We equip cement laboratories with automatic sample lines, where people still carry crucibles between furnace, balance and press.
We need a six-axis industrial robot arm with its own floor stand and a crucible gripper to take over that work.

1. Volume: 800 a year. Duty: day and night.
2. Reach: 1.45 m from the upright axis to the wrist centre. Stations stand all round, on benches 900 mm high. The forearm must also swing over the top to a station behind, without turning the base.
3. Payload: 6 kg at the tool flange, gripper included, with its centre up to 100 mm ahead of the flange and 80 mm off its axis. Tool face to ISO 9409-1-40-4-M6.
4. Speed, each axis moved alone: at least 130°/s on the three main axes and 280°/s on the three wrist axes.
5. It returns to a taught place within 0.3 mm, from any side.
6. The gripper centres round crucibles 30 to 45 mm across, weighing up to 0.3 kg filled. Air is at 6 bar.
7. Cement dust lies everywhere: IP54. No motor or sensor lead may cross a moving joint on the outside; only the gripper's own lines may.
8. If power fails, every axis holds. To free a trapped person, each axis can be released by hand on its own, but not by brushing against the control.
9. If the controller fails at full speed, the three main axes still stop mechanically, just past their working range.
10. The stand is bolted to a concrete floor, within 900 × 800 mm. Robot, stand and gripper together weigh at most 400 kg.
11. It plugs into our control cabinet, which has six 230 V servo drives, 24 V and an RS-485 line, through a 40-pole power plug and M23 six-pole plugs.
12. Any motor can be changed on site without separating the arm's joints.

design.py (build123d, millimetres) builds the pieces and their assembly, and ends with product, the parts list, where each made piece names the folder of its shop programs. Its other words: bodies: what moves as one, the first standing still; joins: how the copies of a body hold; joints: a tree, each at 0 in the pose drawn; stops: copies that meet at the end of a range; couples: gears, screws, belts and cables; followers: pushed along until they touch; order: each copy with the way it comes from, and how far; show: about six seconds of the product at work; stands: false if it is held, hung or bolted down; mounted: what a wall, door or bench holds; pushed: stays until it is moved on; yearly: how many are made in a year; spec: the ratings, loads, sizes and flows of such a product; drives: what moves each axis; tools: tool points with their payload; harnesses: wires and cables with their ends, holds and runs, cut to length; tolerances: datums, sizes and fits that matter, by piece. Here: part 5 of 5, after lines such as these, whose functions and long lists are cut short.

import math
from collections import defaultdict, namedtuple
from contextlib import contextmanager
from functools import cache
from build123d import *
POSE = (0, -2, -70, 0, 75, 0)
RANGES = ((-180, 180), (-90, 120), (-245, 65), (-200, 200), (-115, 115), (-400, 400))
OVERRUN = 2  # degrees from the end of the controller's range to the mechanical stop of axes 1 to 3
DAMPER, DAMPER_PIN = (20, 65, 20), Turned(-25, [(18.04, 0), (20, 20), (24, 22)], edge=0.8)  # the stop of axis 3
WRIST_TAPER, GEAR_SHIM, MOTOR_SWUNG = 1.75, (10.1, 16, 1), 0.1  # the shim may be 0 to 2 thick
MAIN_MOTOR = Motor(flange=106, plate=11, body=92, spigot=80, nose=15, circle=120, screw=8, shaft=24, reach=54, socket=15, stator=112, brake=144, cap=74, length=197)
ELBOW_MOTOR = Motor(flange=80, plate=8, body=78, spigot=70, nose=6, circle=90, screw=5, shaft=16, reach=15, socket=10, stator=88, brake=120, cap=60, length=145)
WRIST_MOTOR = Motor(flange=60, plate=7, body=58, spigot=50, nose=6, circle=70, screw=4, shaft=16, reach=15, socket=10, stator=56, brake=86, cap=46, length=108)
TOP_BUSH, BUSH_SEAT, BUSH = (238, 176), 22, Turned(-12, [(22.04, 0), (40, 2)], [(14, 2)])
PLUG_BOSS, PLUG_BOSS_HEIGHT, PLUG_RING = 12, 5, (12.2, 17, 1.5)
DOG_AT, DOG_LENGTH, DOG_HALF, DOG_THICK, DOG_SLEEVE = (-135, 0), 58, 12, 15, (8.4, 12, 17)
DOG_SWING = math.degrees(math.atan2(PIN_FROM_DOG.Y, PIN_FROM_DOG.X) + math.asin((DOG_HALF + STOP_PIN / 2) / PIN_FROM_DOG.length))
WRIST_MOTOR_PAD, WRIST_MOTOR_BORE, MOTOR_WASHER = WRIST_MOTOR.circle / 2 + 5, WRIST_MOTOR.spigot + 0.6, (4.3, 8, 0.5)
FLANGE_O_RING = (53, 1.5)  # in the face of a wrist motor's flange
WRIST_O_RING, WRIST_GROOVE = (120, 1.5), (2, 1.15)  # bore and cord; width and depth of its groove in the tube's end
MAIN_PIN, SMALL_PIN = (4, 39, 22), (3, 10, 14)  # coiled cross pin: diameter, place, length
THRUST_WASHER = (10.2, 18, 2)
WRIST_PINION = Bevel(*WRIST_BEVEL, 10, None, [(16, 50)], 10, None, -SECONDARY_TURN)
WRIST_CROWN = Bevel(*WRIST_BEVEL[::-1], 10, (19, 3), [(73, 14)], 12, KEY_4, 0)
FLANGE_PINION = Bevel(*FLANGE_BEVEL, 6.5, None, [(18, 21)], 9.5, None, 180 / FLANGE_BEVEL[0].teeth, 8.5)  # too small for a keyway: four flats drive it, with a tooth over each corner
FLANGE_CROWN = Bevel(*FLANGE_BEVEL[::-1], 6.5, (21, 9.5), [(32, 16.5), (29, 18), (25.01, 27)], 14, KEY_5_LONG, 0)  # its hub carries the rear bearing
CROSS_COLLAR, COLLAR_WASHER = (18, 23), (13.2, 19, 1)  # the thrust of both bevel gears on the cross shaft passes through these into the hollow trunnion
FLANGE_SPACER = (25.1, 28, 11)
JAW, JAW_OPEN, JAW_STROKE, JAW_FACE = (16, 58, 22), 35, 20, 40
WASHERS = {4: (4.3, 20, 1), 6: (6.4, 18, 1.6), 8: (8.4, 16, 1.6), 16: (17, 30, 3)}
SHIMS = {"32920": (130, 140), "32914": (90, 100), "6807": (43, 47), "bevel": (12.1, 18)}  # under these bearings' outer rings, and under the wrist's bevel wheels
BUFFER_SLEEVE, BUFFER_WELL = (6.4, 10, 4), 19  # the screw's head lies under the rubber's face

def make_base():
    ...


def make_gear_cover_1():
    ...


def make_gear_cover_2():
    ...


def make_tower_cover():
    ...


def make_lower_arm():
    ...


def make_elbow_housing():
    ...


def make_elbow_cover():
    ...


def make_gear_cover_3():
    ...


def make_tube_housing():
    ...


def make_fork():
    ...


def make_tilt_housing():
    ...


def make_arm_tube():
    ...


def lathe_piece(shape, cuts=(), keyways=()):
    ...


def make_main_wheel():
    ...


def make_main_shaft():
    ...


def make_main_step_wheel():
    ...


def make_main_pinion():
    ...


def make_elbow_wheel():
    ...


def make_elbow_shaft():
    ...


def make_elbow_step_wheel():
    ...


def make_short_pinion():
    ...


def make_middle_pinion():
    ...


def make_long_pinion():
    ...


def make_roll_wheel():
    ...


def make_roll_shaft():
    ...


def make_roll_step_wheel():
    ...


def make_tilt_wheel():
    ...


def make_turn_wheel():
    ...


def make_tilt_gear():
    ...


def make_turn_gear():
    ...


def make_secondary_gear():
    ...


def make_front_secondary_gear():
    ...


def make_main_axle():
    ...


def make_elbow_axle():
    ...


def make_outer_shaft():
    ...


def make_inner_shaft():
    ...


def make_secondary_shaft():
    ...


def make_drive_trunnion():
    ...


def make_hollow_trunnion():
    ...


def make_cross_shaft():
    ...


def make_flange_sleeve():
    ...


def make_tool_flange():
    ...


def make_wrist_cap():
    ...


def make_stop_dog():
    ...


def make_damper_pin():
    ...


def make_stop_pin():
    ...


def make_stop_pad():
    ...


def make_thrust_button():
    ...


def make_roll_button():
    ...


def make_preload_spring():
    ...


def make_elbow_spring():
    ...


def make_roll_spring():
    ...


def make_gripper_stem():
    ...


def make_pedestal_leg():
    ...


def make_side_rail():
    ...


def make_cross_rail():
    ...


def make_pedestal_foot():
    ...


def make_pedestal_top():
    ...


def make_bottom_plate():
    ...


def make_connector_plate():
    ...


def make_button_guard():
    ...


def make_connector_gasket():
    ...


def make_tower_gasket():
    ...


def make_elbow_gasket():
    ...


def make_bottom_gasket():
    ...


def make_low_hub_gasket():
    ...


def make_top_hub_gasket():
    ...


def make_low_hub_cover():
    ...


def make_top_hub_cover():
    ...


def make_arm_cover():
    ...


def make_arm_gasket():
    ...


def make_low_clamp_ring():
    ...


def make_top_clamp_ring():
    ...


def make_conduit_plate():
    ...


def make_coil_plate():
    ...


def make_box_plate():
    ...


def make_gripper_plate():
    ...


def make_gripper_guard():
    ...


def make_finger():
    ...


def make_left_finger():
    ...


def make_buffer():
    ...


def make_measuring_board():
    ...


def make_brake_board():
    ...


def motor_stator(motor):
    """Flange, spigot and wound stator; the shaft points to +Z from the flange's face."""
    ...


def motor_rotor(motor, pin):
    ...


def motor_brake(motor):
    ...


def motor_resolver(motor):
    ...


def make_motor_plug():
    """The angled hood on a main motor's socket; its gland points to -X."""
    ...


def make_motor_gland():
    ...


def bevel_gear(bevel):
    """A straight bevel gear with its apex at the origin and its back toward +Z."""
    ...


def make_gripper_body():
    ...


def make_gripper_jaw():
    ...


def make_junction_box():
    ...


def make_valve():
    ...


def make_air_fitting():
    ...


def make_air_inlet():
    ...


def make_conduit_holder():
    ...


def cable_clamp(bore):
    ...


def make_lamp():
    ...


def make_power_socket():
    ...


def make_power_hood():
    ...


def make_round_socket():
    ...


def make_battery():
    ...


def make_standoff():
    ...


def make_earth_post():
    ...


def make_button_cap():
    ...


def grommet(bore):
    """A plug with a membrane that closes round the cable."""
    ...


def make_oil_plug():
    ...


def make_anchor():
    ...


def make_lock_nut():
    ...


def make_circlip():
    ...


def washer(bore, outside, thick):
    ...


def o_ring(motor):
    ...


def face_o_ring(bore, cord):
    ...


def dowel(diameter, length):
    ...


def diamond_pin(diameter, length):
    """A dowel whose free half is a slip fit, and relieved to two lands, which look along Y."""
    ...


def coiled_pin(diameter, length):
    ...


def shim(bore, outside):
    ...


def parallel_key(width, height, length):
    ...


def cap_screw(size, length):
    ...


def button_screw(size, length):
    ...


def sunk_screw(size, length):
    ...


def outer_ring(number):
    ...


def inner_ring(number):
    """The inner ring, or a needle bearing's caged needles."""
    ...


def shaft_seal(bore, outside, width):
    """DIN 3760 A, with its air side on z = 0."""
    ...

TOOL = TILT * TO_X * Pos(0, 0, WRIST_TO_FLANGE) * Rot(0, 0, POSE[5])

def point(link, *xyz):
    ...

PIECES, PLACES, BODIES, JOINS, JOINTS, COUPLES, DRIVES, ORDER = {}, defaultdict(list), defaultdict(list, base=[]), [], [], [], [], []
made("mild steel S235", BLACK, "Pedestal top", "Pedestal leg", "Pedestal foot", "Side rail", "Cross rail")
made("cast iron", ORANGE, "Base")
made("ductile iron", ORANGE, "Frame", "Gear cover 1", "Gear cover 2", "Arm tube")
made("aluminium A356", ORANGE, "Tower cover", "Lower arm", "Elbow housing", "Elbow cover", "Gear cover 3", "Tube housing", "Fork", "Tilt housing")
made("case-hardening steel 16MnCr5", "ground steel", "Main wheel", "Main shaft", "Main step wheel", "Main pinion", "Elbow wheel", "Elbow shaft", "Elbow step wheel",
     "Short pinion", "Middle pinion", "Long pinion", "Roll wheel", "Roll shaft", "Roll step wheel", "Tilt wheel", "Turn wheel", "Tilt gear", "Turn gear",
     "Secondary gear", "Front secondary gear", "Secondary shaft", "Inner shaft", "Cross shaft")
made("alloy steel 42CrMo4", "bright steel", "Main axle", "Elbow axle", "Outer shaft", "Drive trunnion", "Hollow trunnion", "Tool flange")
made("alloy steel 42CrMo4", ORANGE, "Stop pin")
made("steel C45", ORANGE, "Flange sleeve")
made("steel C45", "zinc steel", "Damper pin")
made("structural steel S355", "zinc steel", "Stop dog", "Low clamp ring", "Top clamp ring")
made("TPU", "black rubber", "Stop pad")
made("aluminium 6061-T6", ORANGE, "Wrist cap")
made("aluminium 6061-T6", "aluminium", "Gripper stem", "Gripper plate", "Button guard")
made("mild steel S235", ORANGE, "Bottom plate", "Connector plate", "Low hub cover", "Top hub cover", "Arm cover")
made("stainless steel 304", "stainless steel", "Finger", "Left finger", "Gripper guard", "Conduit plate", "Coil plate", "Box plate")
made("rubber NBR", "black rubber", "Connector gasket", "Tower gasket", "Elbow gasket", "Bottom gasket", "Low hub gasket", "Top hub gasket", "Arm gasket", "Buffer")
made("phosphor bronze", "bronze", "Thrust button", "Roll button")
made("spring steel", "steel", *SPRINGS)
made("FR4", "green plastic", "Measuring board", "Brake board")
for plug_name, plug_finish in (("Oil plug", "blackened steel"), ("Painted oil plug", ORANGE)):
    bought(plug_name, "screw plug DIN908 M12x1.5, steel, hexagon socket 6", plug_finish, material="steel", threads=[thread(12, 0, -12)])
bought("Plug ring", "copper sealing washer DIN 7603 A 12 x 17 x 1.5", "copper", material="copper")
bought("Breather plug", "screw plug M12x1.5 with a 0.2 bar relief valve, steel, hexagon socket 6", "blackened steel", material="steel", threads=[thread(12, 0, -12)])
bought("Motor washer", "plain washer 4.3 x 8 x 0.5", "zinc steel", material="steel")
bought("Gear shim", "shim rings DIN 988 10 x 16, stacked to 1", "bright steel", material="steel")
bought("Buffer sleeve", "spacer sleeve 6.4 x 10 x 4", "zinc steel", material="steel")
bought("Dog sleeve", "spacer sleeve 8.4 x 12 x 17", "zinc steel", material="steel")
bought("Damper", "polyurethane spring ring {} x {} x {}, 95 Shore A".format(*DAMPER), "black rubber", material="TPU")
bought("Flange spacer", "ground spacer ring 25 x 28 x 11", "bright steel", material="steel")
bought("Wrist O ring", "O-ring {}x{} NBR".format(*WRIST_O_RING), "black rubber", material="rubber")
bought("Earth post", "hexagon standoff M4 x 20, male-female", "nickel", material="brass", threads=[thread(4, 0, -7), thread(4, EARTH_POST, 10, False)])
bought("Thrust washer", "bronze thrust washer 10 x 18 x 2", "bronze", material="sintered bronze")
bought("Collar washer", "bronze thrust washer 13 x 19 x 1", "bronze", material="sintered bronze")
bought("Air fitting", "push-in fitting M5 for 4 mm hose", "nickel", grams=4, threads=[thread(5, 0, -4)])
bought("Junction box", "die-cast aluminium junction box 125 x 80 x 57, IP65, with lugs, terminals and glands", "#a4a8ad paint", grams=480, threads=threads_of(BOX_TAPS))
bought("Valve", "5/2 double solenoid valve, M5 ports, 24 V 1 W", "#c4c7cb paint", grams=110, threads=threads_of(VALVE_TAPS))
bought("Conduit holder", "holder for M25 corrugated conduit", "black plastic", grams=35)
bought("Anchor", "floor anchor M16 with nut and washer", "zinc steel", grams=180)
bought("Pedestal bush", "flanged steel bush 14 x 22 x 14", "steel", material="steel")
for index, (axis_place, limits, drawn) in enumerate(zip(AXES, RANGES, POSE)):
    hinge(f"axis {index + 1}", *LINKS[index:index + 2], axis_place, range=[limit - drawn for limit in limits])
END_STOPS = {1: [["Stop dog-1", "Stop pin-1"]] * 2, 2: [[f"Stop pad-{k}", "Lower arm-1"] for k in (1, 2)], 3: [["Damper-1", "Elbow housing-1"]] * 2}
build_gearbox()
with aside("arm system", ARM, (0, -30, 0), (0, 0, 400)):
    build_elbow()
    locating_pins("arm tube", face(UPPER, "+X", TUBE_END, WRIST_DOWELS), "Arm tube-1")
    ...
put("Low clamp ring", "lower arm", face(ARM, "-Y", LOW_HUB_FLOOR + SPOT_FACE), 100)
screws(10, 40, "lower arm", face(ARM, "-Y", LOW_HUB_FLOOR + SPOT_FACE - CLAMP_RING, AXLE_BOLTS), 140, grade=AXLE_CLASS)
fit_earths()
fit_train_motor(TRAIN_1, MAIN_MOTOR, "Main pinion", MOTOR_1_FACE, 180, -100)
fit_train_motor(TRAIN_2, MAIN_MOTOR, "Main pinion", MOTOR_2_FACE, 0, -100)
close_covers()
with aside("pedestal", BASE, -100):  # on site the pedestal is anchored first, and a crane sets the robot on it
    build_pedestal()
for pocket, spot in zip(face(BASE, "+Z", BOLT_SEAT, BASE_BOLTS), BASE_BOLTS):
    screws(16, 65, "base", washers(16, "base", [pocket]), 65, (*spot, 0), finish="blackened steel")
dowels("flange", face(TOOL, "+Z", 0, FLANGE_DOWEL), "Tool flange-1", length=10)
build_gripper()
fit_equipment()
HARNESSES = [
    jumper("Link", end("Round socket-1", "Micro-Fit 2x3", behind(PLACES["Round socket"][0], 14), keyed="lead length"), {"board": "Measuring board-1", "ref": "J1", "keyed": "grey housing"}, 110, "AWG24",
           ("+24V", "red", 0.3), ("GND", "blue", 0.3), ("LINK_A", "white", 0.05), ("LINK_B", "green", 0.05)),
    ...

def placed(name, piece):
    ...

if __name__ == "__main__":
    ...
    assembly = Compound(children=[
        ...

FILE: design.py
        *placed("Main axle", make_main_axle()),  # Main axle
        *placed("Main shaft", make_main_shaft()),  # Main shaft
        *placed("Preload spring", make_preload_spring()),  # Preload spring
        *placed("Thrust button", make_thrust_button()),  # Thrust button
        *placed("Main wheel", make_main_wheel()),  # Main wheel
        *placed("Main step wheel", make_main_step_wheel()),  # Main step wheel
        *placed("Gear cover 1", make_gear_cover_1()),  # Gear cover 1
        *placed("Gear cover 2", make_gear_cover_2()),  # Gear cover 2
        *placed("Stop dog", make_stop_dog()),  # Stop dog
        *placed("Stop pad", make_stop_pad()),  # Stop pad
        *placed("Base", make_base()),  # Base
        *placed("Stop pin", make_stop_pin()),  # Stop pin
        *placed("Buffer", make_buffer()),  # Buffer
        *placed("Elbow housing", make_elbow_housing()),  # Elbow housing
        *placed("Elbow axle", make_elbow_axle()),  # Elbow axle
        *placed("Elbow shaft", make_elbow_shaft()),  # Elbow shaft
        *placed("Elbow spring", make_elbow_spring()),  # Elbow spring
        *placed("Elbow wheel", make_elbow_wheel()),  # Elbow wheel
        *placed("Elbow step wheel", make_elbow_step_wheel()),  # Elbow step wheel
        *placed("Gear cover 3", make_gear_cover_3()),  # Gear cover 3
        *placed("Middle pinion", make_middle_pinion()),  # Middle pinion
        *placed("Short pinion", make_short_pinion()),  # Short pinion
        *placed("Long pinion", make_long_pinion()),  # Long pinion
        *placed("Tube housing", make_tube_housing()),  # Tube housing
        *placed("Roll spring", make_roll_spring()),  # Roll spring
        *placed("Roll button", make_roll_button()),  # Roll button
        *placed("Arm tube", make_arm_tube()),  # Arm tube
        *placed("Roll shaft", make_roll_shaft()),  # Roll shaft
        *placed("Roll wheel", make_roll_wheel()),  # Roll wheel
        *placed("Roll step wheel", make_roll_step_wheel()),  # Roll step wheel
        *placed("Outer shaft", make_outer_shaft()),  # Outer shaft
        *placed("Inner shaft", make_inner_shaft()),  # Inner shaft
        *placed("Tilt wheel", make_tilt_wheel()),  # Tilt wheel
        *placed("Tilt gear", make_tilt_gear()),  # Tilt gear
        *placed("Turn wheel", make_turn_wheel()),  # Turn wheel
        *placed("Turn gear", make_turn_gear()),  # Turn gear
        *placed("Fork", make_fork()),  # Fork
        *placed("Secondary shaft", make_secondary_shaft()),  # Secondary shaft
        *placed("Secondary gear", make_secondary_gear()),  # Secondary gear
        *placed("Front secondary gear", make_front_secondary_gear()),  # Front secondary gear
        *placed("Tilt housing", make_tilt_housing()),  # Tilt housing
        *placed("Cross shaft", make_cross_shaft()),  # Cross shaft
        *placed("Drive trunnion", make_drive_trunnion()),  # Drive trunnion
        *placed("Hollow trunnion", make_hollow_trunnion()),  # Hollow trunnion
        *placed("Wrist cap", make_wrist_cap()),  # Wrist cap
        *placed("Flange sleeve", make_flange_sleeve()),  # Flange sleeve
        *placed("Tool flange", make_tool_flange()),  # Tool flange
        *placed("Lower arm", make_lower_arm()),  # Lower arm
        *placed("Damper pin", make_damper_pin()),  # Damper pin
        *placed("Top clamp ring", make_top_clamp_ring()),  # Top clamp ring
        *placed("Low clamp ring", make_low_clamp_ring()),  # Low clamp ring
        *placed("Main pinion", make_main_pinion()),  # Main pinion
        *placed("Bottom gasket", make_bottom_gasket()),  # Bottom gasket
        *placed("Bottom plate", make_bottom_plate()),  # Bottom plate
        *placed("Connector gasket", make_connector_gasket()),  # Connector gasket
        *placed("Connector plate", make_connector_plate()),  # Connector plate
        *placed("Button guard", make_button_guard()),  # Button guard
        *placed("Measuring board", make_measuring_board()),  # Measuring board
        *placed("Brake board", make_brake_board()),  # Brake board
        *placed("Tower gasket", make_tower_gasket()),  # Tower gasket
        *placed("Tower cover", make_tower_cover()),  # Tower cover
        *placed("Low hub gasket", make_low_hub_gasket()),  # Low hub gasket
        *placed("Low hub cover", make_low_hub_cover()),  # Low hub cover
        *placed("Top hub gasket", make_top_hub_gasket()),  # Top hub gasket
        *placed("Top hub cover", make_top_hub_cover()),  # Top hub cover
        *placed("Arm gasket", make_arm_gasket()),  # Arm gasket
        *placed("Arm cover", make_arm_cover()),  # Arm cover
        *placed("Elbow gasket", make_elbow_gasket()),  # Elbow gasket
        *placed("Elbow cover", make_elbow_cover()),  # Elbow cover
        *placed("Pedestal top", make_pedestal_top()),  # Pedestal top
        *placed("Pedestal leg", make_pedestal_leg()),  # Pedestal leg
        *placed("Cross rail", make_cross_rail()),  # Cross rail
        *placed("Side rail", make_side_rail()),  # Side rail
        *placed("Pedestal foot", make_pedestal_foot()),  # Pedestal foot
        *placed("Gripper stem", make_gripper_stem()),  # Gripper stem
        *placed("Gripper plate", make_gripper_plate()),  # Gripper plate
        *placed("Finger", make_finger()),  # Finger
        *placed("Left finger", make_left_finger()),  # Left finger
        *placed("Gripper guard", make_gripper_guard()),  # Gripper guard
        *placed("Box plate", make_box_plate()),  # Box plate
        *placed("Coil plate", make_coil_plate()),  # Coil plate
        *placed("Conduit plate", make_conduit_plate()),  # Conduit plate
        *placed("Air fitting", make_air_fitting()),  # Air fitting
        *placed("Air inlet", make_air_inlet()),  # Air inlet
        *placed("Anchor", make_anchor()),  # Anchor
        *placed("Battery", make_battery()),  # Battery
        *placed("Bearing 32911 inner", inner_ring("32911")),  # Bearing 32911 inner
        *placed("Bearing 32911 outer", outer_ring("32911")),  # Bearing 32911 outer
        *placed("Bearing 32912 inner", inner_ring("32912")),  # Bearing 32912 inner
        *placed("Bearing 32912 outer", outer_ring("32912")),  # Bearing 32912 outer
        *placed("Bearing 32914 inner", inner_ring("32914")),  # Bearing 32914 inner
        *placed("Bearing 32914 outer", outer_ring("32914")),  # Bearing 32914 outer
        *placed("Bearing 32916 inner", inner_ring("32916")),  # Bearing 32916 inner
        *placed("Bearing 32916 outer", outer_ring("32916")),  # Bearing 32916 outer
        *placed("Bearing 32920 inner", inner_ring("32920")),  # Bearing 32920 inner
        *placed("Bearing 32920 outer", outer_ring("32920")),  # Bearing 32920 outer
        *placed("Bearing 6804 inner", inner_ring("6804")),  # Bearing 6804 inner
        *placed("Bearing 6804 outer", outer_ring("6804")),  # Bearing 6804 outer
        *placed("Bearing 6805 inner", inner_ring("6805")),  # Bearing 6805 inner
        *placed("Bearing 6805 outer", outer_ring("6805")),  # Bearing 6805 outer
        *placed("Bearing 6807 inner", inner_ring("6807")),  # Bearing 6807 inner
        *placed("Bearing 6807 outer", outer_ring("6807")),  # Bearing 6807 outer
        *placed("Bearing 688 inner", inner_ring("688")),  # Bearing 688 inner
        *placed("Bearing 688 outer", outer_ring("688")),  # Bearing 688 outer
        *placed("Bearing 6901 inner", inner_ring("6901")),  # Bearing 6901 inner
        *placed("Bearing 6901 outer", outer_ring("6901")),  # Bearing 6901 outer
        *placed("Bearing 6905 inner", inner_ring("6905")),  # Bearing 6905 inner
        *placed("Bearing 6905 outer", outer_ring("6905")),  # Bearing 6905 outer
        *placed("Bearing HK1010 inner", inner_ring("HK1010")),  # Bearing HK1010 inner
        *placed("Bearing HK1010 outer", outer_ring("HK1010")),  # Bearing HK1010 outer
        *placed("Bearing HK1312 inner", inner_ring("HK1312")),  # Bearing HK1312 inner
        *placed("Bearing HK1312 outer", outer_ring("HK1312")),  # Bearing HK1312 outer
        *placed("Bearing HK1412 inner", inner_ring("HK1412")),  # Bearing HK1412 inner
        *placed("Bearing HK1412 outer", outer_ring("HK1412")),  # Bearing HK1412 outer
        *placed("Bearing HK2016 inner", inner_ring("HK2016")),  # Bearing HK2016 inner
        *placed("Bearing HK2016 outer", outer_ring("HK2016")),  # Bearing HK2016 outer
        *placed("Breather plug", make_oil_plug()),  # Breather plug
        *placed("Buffer sleeve", washer(*BUFFER_SLEEVE)),  # Buffer sleeve
        *placed("Button cap", make_button_cap()),  # Button cap
        *placed("Button screw M4x10", button_screw(4, 10)),  # Button screw M4x10
        *placed("Button screw M4x10 painted", button_screw(4, 10)),  # Button screw M4x10 painted
        *placed("Button screw M4x12", button_screw(4, 12)),  # Button screw M4x12
        *placed("Button screw M4x8", button_screw(4, 8)),  # Button screw M4x8
        *placed("Button screw M5x12", button_screw(5, 12)),  # Button screw M5x12
        *placed("Button screw M5x8", button_screw(5, 8)),  # Button screw M5x8
        *placed("Button screw M6x16", button_screw(6, 16)),  # Button screw M6x16
        *placed("Cable clamp 15", cable_clamp(15)),  # Cable clamp 15
        *placed("Cable clamp 18", cable_clamp(18)),  # Cable clamp 18
        *placed("Cap screw M10x40", cap_screw(10, 40)),  # Cap screw M10x40
        *placed("Cap screw M10x50", cap_screw(10, 50)),  # Cap screw M10x50
        *placed("Cap screw M16x20", cap_screw(16, 20)),  # Cap screw M16x20
        *placed("Cap screw M16x65", cap_screw(16, 65)),  # Cap screw M16x65
        *placed("Cap screw M3x14", cap_screw(3, 14)),  # Cap screw M3x14
        *placed("Cap screw M3x25", cap_screw(3, 25)),  # Cap screw M3x25
        *placed("Cap screw M3x6", cap_screw(3, 6)),  # Cap screw M3x6
        *placed("Cap screw M4x14", cap_screw(4, 14)),  # Cap screw M4x14
        *placed("Cap screw M4x20", cap_screw(4, 20)),  # Cap screw M4x20
        *placed("Cap screw M4x22", cap_screw(4, 22)),  # Cap screw M4x22
        *placed("Cap screw M4x5", cap_screw(4, 5)),  # Cap screw M4x5
        *placed("Cap screw M4x6", cap_screw(4, 6)),  # Cap screw M4x6
        *placed("Cap screw M4x8", cap_screw(4, 8)),  # Cap screw M4x8
        *placed("Cap screw M5x10", cap_screw(5, 10)),  # Cap screw M5x10
        *placed("Cap screw M5x16", cap_screw(5, 16)),  # Cap screw M5x16
        *placed("Cap screw M5x16 painted", cap_screw(5, 16)),  # Cap screw M5x16 painted
        *placed("Cap screw M5x20 painted", cap_screw(5, 20)),  # Cap screw M5x20 painted
        *placed("Cap screw M5x35", cap_screw(5, 35)),  # Cap screw M5x35
        *placed("Cap screw M5x40", cap_screw(5, 40)),  # Cap screw M5x40
        *placed("Cap screw M6x14", cap_screw(6, 14)),  # Cap screw M6x14
        *placed("Cap screw M6x18", cap_screw(6, 18)),  # Cap screw M6x18
        *placed("Cap screw M6x20 painted", cap_screw(6, 20)),  # Cap screw M6x20 painted
        *placed("Cap screw M6x65 painted", cap_screw(6, 65)),  # Cap screw M6x65 painted
        *placed("Cap screw M8x16 painted", cap_screw(8, 16)),  # Cap screw M8x16 painted
        *placed("Cap screw M8x25 painted", cap_screw(8, 25)),  # Cap screw M8x25 painted
        *placed("Cap screw M8x30", cap_screw(8, 30)),  # Cap screw M8x30
        *placed("Cap screw M8x35", cap_screw(8, 35)),  # Cap screw M8x35
        *placed("Circlip", make_circlip()),  # Circlip
        *placed("Coiled pin 3x14", coiled_pin(3, 14)),  # Coiled pin 3x14
        *placed("Coiled pin 4x22", coiled_pin(4, 22)),  # Coiled pin 4x22
        *placed("Collar washer", washer(*COLLAR_WASHER)),  # Collar washer
        *placed("Conduit holder", make_conduit_holder()),  # Conduit holder
        *placed("Damper", washer(*DAMPER)),  # Damper
        *placed("Diamond pin 16x32", diamond_pin(16, 32)),  # Diamond pin 16x32
        *placed("Diamond pin 6x16", diamond_pin(6, 16)),  # Diamond pin 6x16
        *placed("Dog sleeve", washer(*DOG_SLEEVE)),  # Dog sleeve
        *placed("Dowel 16x32", dowel(16, 32)),  # Dowel 16x32
        *placed("Dowel 4x10", dowel(4, 10)),  # Dowel 4x10
        *placed("Dowel 5x12", dowel(5, 12)),  # Dowel 5x12
        *placed("Dowel 6x10", dowel(6, 10)),  # Dowel 6x10
        *placed("Dowel 6x16", dowel(6, 16)),  # Dowel 6x16
        *placed("Dowel 8x24", dowel(8, 24)),  # Dowel 8x24
        *placed("Dowel 10x24", dowel(10, 24)),  # Dowel 10x24
        *placed("Earth post", make_earth_post()),  # Earth post
        *placed("Elbow motor O ring", o_ring(ELBOW_MOTOR)),  # Elbow motor O ring
        *placed("Elbow motor brake", motor_brake(ELBOW_MOTOR)),  # Elbow motor brake
        *placed("Elbow motor resolver", motor_resolver(ELBOW_MOTOR)),  # Elbow motor resolver
        *placed("Elbow motor rotor", motor_rotor(ELBOW_MOTOR, SMALL_PIN)),  # Elbow motor rotor
        *placed("Elbow motor stator", motor_stator(ELBOW_MOTOR)),  # Elbow motor stator
        *placed("Flange bevel pinion", bevel_gear(FLANGE_PINION)),  # Flange bevel pinion
        *placed("Flange bevel wheel", bevel_gear(FLANGE_CROWN)),  # Flange bevel wheel
        *placed("Flange spacer", washer(*FLANGE_SPACER)),  # Flange spacer
        *placed("Gear shim", washer(*GEAR_SHIM)),  # Gear shim
        *placed("Gripper body", make_gripper_body()),  # Gripper body
        *placed("Gripper jaw", make_gripper_jaw()),  # Gripper jaw
        *placed("Grommet 5", grommet(5)),  # Grommet 5
        *placed("Grommet 8", grommet(8)),  # Grommet 8
        *placed("Junction box", make_junction_box()),  # Junction box
        *placed("Key 20x12x22", parallel_key(20, 12, 22)),  # Key 20x12x22
        *placed("Key 25x14x32", parallel_key(25, 14, 32)),  # Key 25x14x32
        *placed("Key 3x3x8", parallel_key(3, 3, 8)),  # Key 3x3x8
        *placed("Key 4x4x10", parallel_key(4, 4, 10)),  # Key 4x4x10
        *placed("Key 5x5x10", parallel_key(5, 5, 10)),  # Key 5x5x10
        *placed("Key 5x5x14", parallel_key(5, 5, 14)),  # Key 5x5x14
        *placed("Key 6x6x12", parallel_key(6, 6, 12)),  # Key 6x6x12
        *placed("Lamp", make_lamp()),  # Lamp
        *placed("Lock nut", make_lock_nut()),  # Lock nut
        *placed("Main motor O ring", o_ring(MAIN_MOTOR)),  # Main motor O ring
        *placed("Main motor brake", motor_brake(MAIN_MOTOR)),  # Main motor brake
        *placed("Main motor resolver", motor_resolver(MAIN_MOTOR)),  # Main motor resolver
        *placed("Main motor rotor", motor_rotor(MAIN_MOTOR, MAIN_PIN)),  # Main motor rotor
        *placed("Main motor stator", motor_stator(MAIN_MOTOR)),  # Main motor stator
        *placed("Motor gland", make_motor_gland()),  # Motor gland
        *placed("Motor plug", make_motor_plug()),  # Motor plug
        *placed("Motor washer", washer(*MOTOR_WASHER)),  # Motor washer

        *placed("Oil plug", make_oil_plug()),  # Oil plug
        *placed("Painted oil plug", make_oil_plug()),  # Painted oil plug
        *placed("Pedestal bush", lathe_piece(BUSH)),  # Pedestal bush
        *placed("Plug ring", washer(*PLUG_RING)),  # Plug ring
        *placed("Power hood", make_power_hood()),  # Power hood
        *placed("Power socket", make_power_socket()),  # Power socket
        *placed("Round socket", make_round_socket()),  # Round socket
        *placed("Shaft seal 100x120x12", shaft_seal(100, 120, 12)),  # Shaft seal 100x120x12
        *placed("Shaft seal 10x14x3", shaft_seal(10, 14, 3)),  # Shaft seal 10x14x3
        *placed("Shaft seal 22x28x4", shaft_seal(22, 28, 4)),  # Shaft seal 22x28x4
        *placed("Shaft seal 30x42x7", shaft_seal(30, 42, 7)),  # Shaft seal 30x42x7
        *placed("Shaft seal 35x42x4", shaft_seal(35, 42, 4)),  # Shaft seal 35x42x4
        *placed("Shaft seal 55x70x8", shaft_seal(55, 70, 8)),  # Shaft seal 55x70x8
        *placed("Shaft seal 70x90x10", shaft_seal(70, 90, 10)),  # Shaft seal 70x90x10
        *placed("Shaft seal 80x100x10", shaft_seal(80, 100, 10)),  # Shaft seal 80x100x10
        *placed("Shim 130x140", shim(*SHIMS["32920"])),  # Shim 130x140
        *placed("Shim 12x18", shim(*SHIMS["bevel"])),  # Shim 12x18
        *placed("Shim 43x47", shim(43, 47)),  # Shim 43x47
        *placed("Shim 90x100", shim(*SHIMS["32914"])),  # Shim 90x100
        *placed("Standoff", make_standoff()),  # Standoff
        *placed("Sunk screw M5x12", sunk_screw(5, 12)),  # Sunk screw M5x12
        *placed("Sunk screw M5x20", sunk_screw(5, 20)),  # Sunk screw M5x20
        *placed("Sunk screw M5x30", sunk_screw(5, 30)),  # Sunk screw M5x30
        *placed("Thrust washer", washer(*THRUST_WASHER)),  # Thrust washer
        *placed("Valve", make_valve()),  # Valve
        *placed("Washer M16", washer(*WASHERS[16])),  # Washer M16
        *placed("Washer M4", washer(*WASHERS[4])),  # Washer M4
        *placed("Washer M6", washer(*WASHERS[6])),  # Washer M6
        *placed("Washer M8", washer(*WASHERS[8])),  # Washer M8
        *placed("Wrist O ring", face_o_ring(*WRIST_O_RING)),  # Wrist O ring
        *placed("Wrist bevel pinion", bevel_gear(WRIST_PINION)),  # Wrist bevel pinion
        *placed("Wrist bevel wheel", bevel_gear(WRIST_CROWN)),  # Wrist bevel wheel
        *placed("Wrist motor O ring", face_o_ring(*FLANGE_O_RING)),  # Wrist motor O ring
        *placed("Wrist motor brake", motor_brake(WRIST_MOTOR)),  # Wrist motor brake
        *placed("Wrist motor resolver", motor_resolver(WRIST_MOTOR)),  # Wrist motor resolver
        *placed("Wrist motor rotor", motor_rotor(WRIST_MOTOR, SMALL_PIN)),  # Wrist motor rotor
        *placed("Wrist motor stator", motor_stator(WRIST_MOTOR)),  # Wrist motor stator
    ])

product = {
    "name": "Six-axis industrial robot, 1.45 m reach, on a pedestal with a crucible gripper",
    "yearly": 800,
    "pieces": PIECES,
    "bodies": dict(BODIES),
    "joins": JOINS,
    "joints": JOINTS,
    "couples": COUPLES,
    "followers": [{"joint": "stop dog", "between": ["Stop dog-1", "Stop pin-1"], "pushed": True}],
    "stops": [
        *[{"joint": f"{side} jaw", "at": at, "between": [f"Gripper jaw-{k}", "Gripper body-1"]} for k, side in ((1, "left"), (2, "right")) for at in (0, JAW_STROKE)],
        *[{"joint": "stop dog", "at": side * DOG_SWING, "between": ["Stop dog-1", "Gear cover 1-1"]} for side in (-1, 1)],
        *[{"joint": f"axis {axis}", "at": limit + side * OVERRUN - POSE[axis - 1], "between": between}
          for axis, pairs in END_STOPS.items() for limit, side, between in zip(RANGES[axis - 1], (-1, 1), pairs)],
    ],
    "drives": DRIVES,
    "tools": [{"on": "Tool flange-1", "at": point(TOOL, 0, 0, 0), "payload_kg": 6}],
    "harnesses": HARNESSES,
    "order": ORDER,
    # Dowels that carry torque are all round: each pair of pieces is screwed up, finish-reamed through the first, marked and kept together.
    "tolerances": {"together": [["Base", "Main axle"], ["Lower arm", "Main axle"], ["Lower arm", "Elbow axle"], ["Drive trunnion", "Tilt housing"]]},
    "stands": False,
    "mounted": [f"{name}-{k + 1}" for name in ("Pedestal foot", "Anchor") for k in range(len(PLACES[name]))],
    "show": [
        {"move": {"axis 1": -70, "axis 2": 30, "axis 3": 85, "axis 5": -118}, "seconds": 1.5},
        {"move": {"left jaw": 14}, "seconds": 0.4},
        {"move": {"axis 1": -20, "axis 2": -30, "axis 3": 100, "axis 5": -73}, "seconds": 1},
        {"move": {"axis 1": 115, "axis 2": 25, "axis 3": 70, "axis 5": -98}, "seconds": 1.5},
        {"move": {"axis 4": 40, "axis 6": 110}, "seconds": 0.8},
        {"move": {"axis 4": 0, "axis 6": 0}, "seconds": 0.6},
        {"move": {"left jaw": 0}, "seconds": 0.4},
        {"move": {"axis 1": 0, "axis 2": 0, "axis 3": 0, "axis 5": 0}, "seconds": 1.4},
    ],
    "spec": {"grams": 360000, "ip": 54, "watts": 580, "mates": [["Tool flange-1", "PCD 40"]]},
}
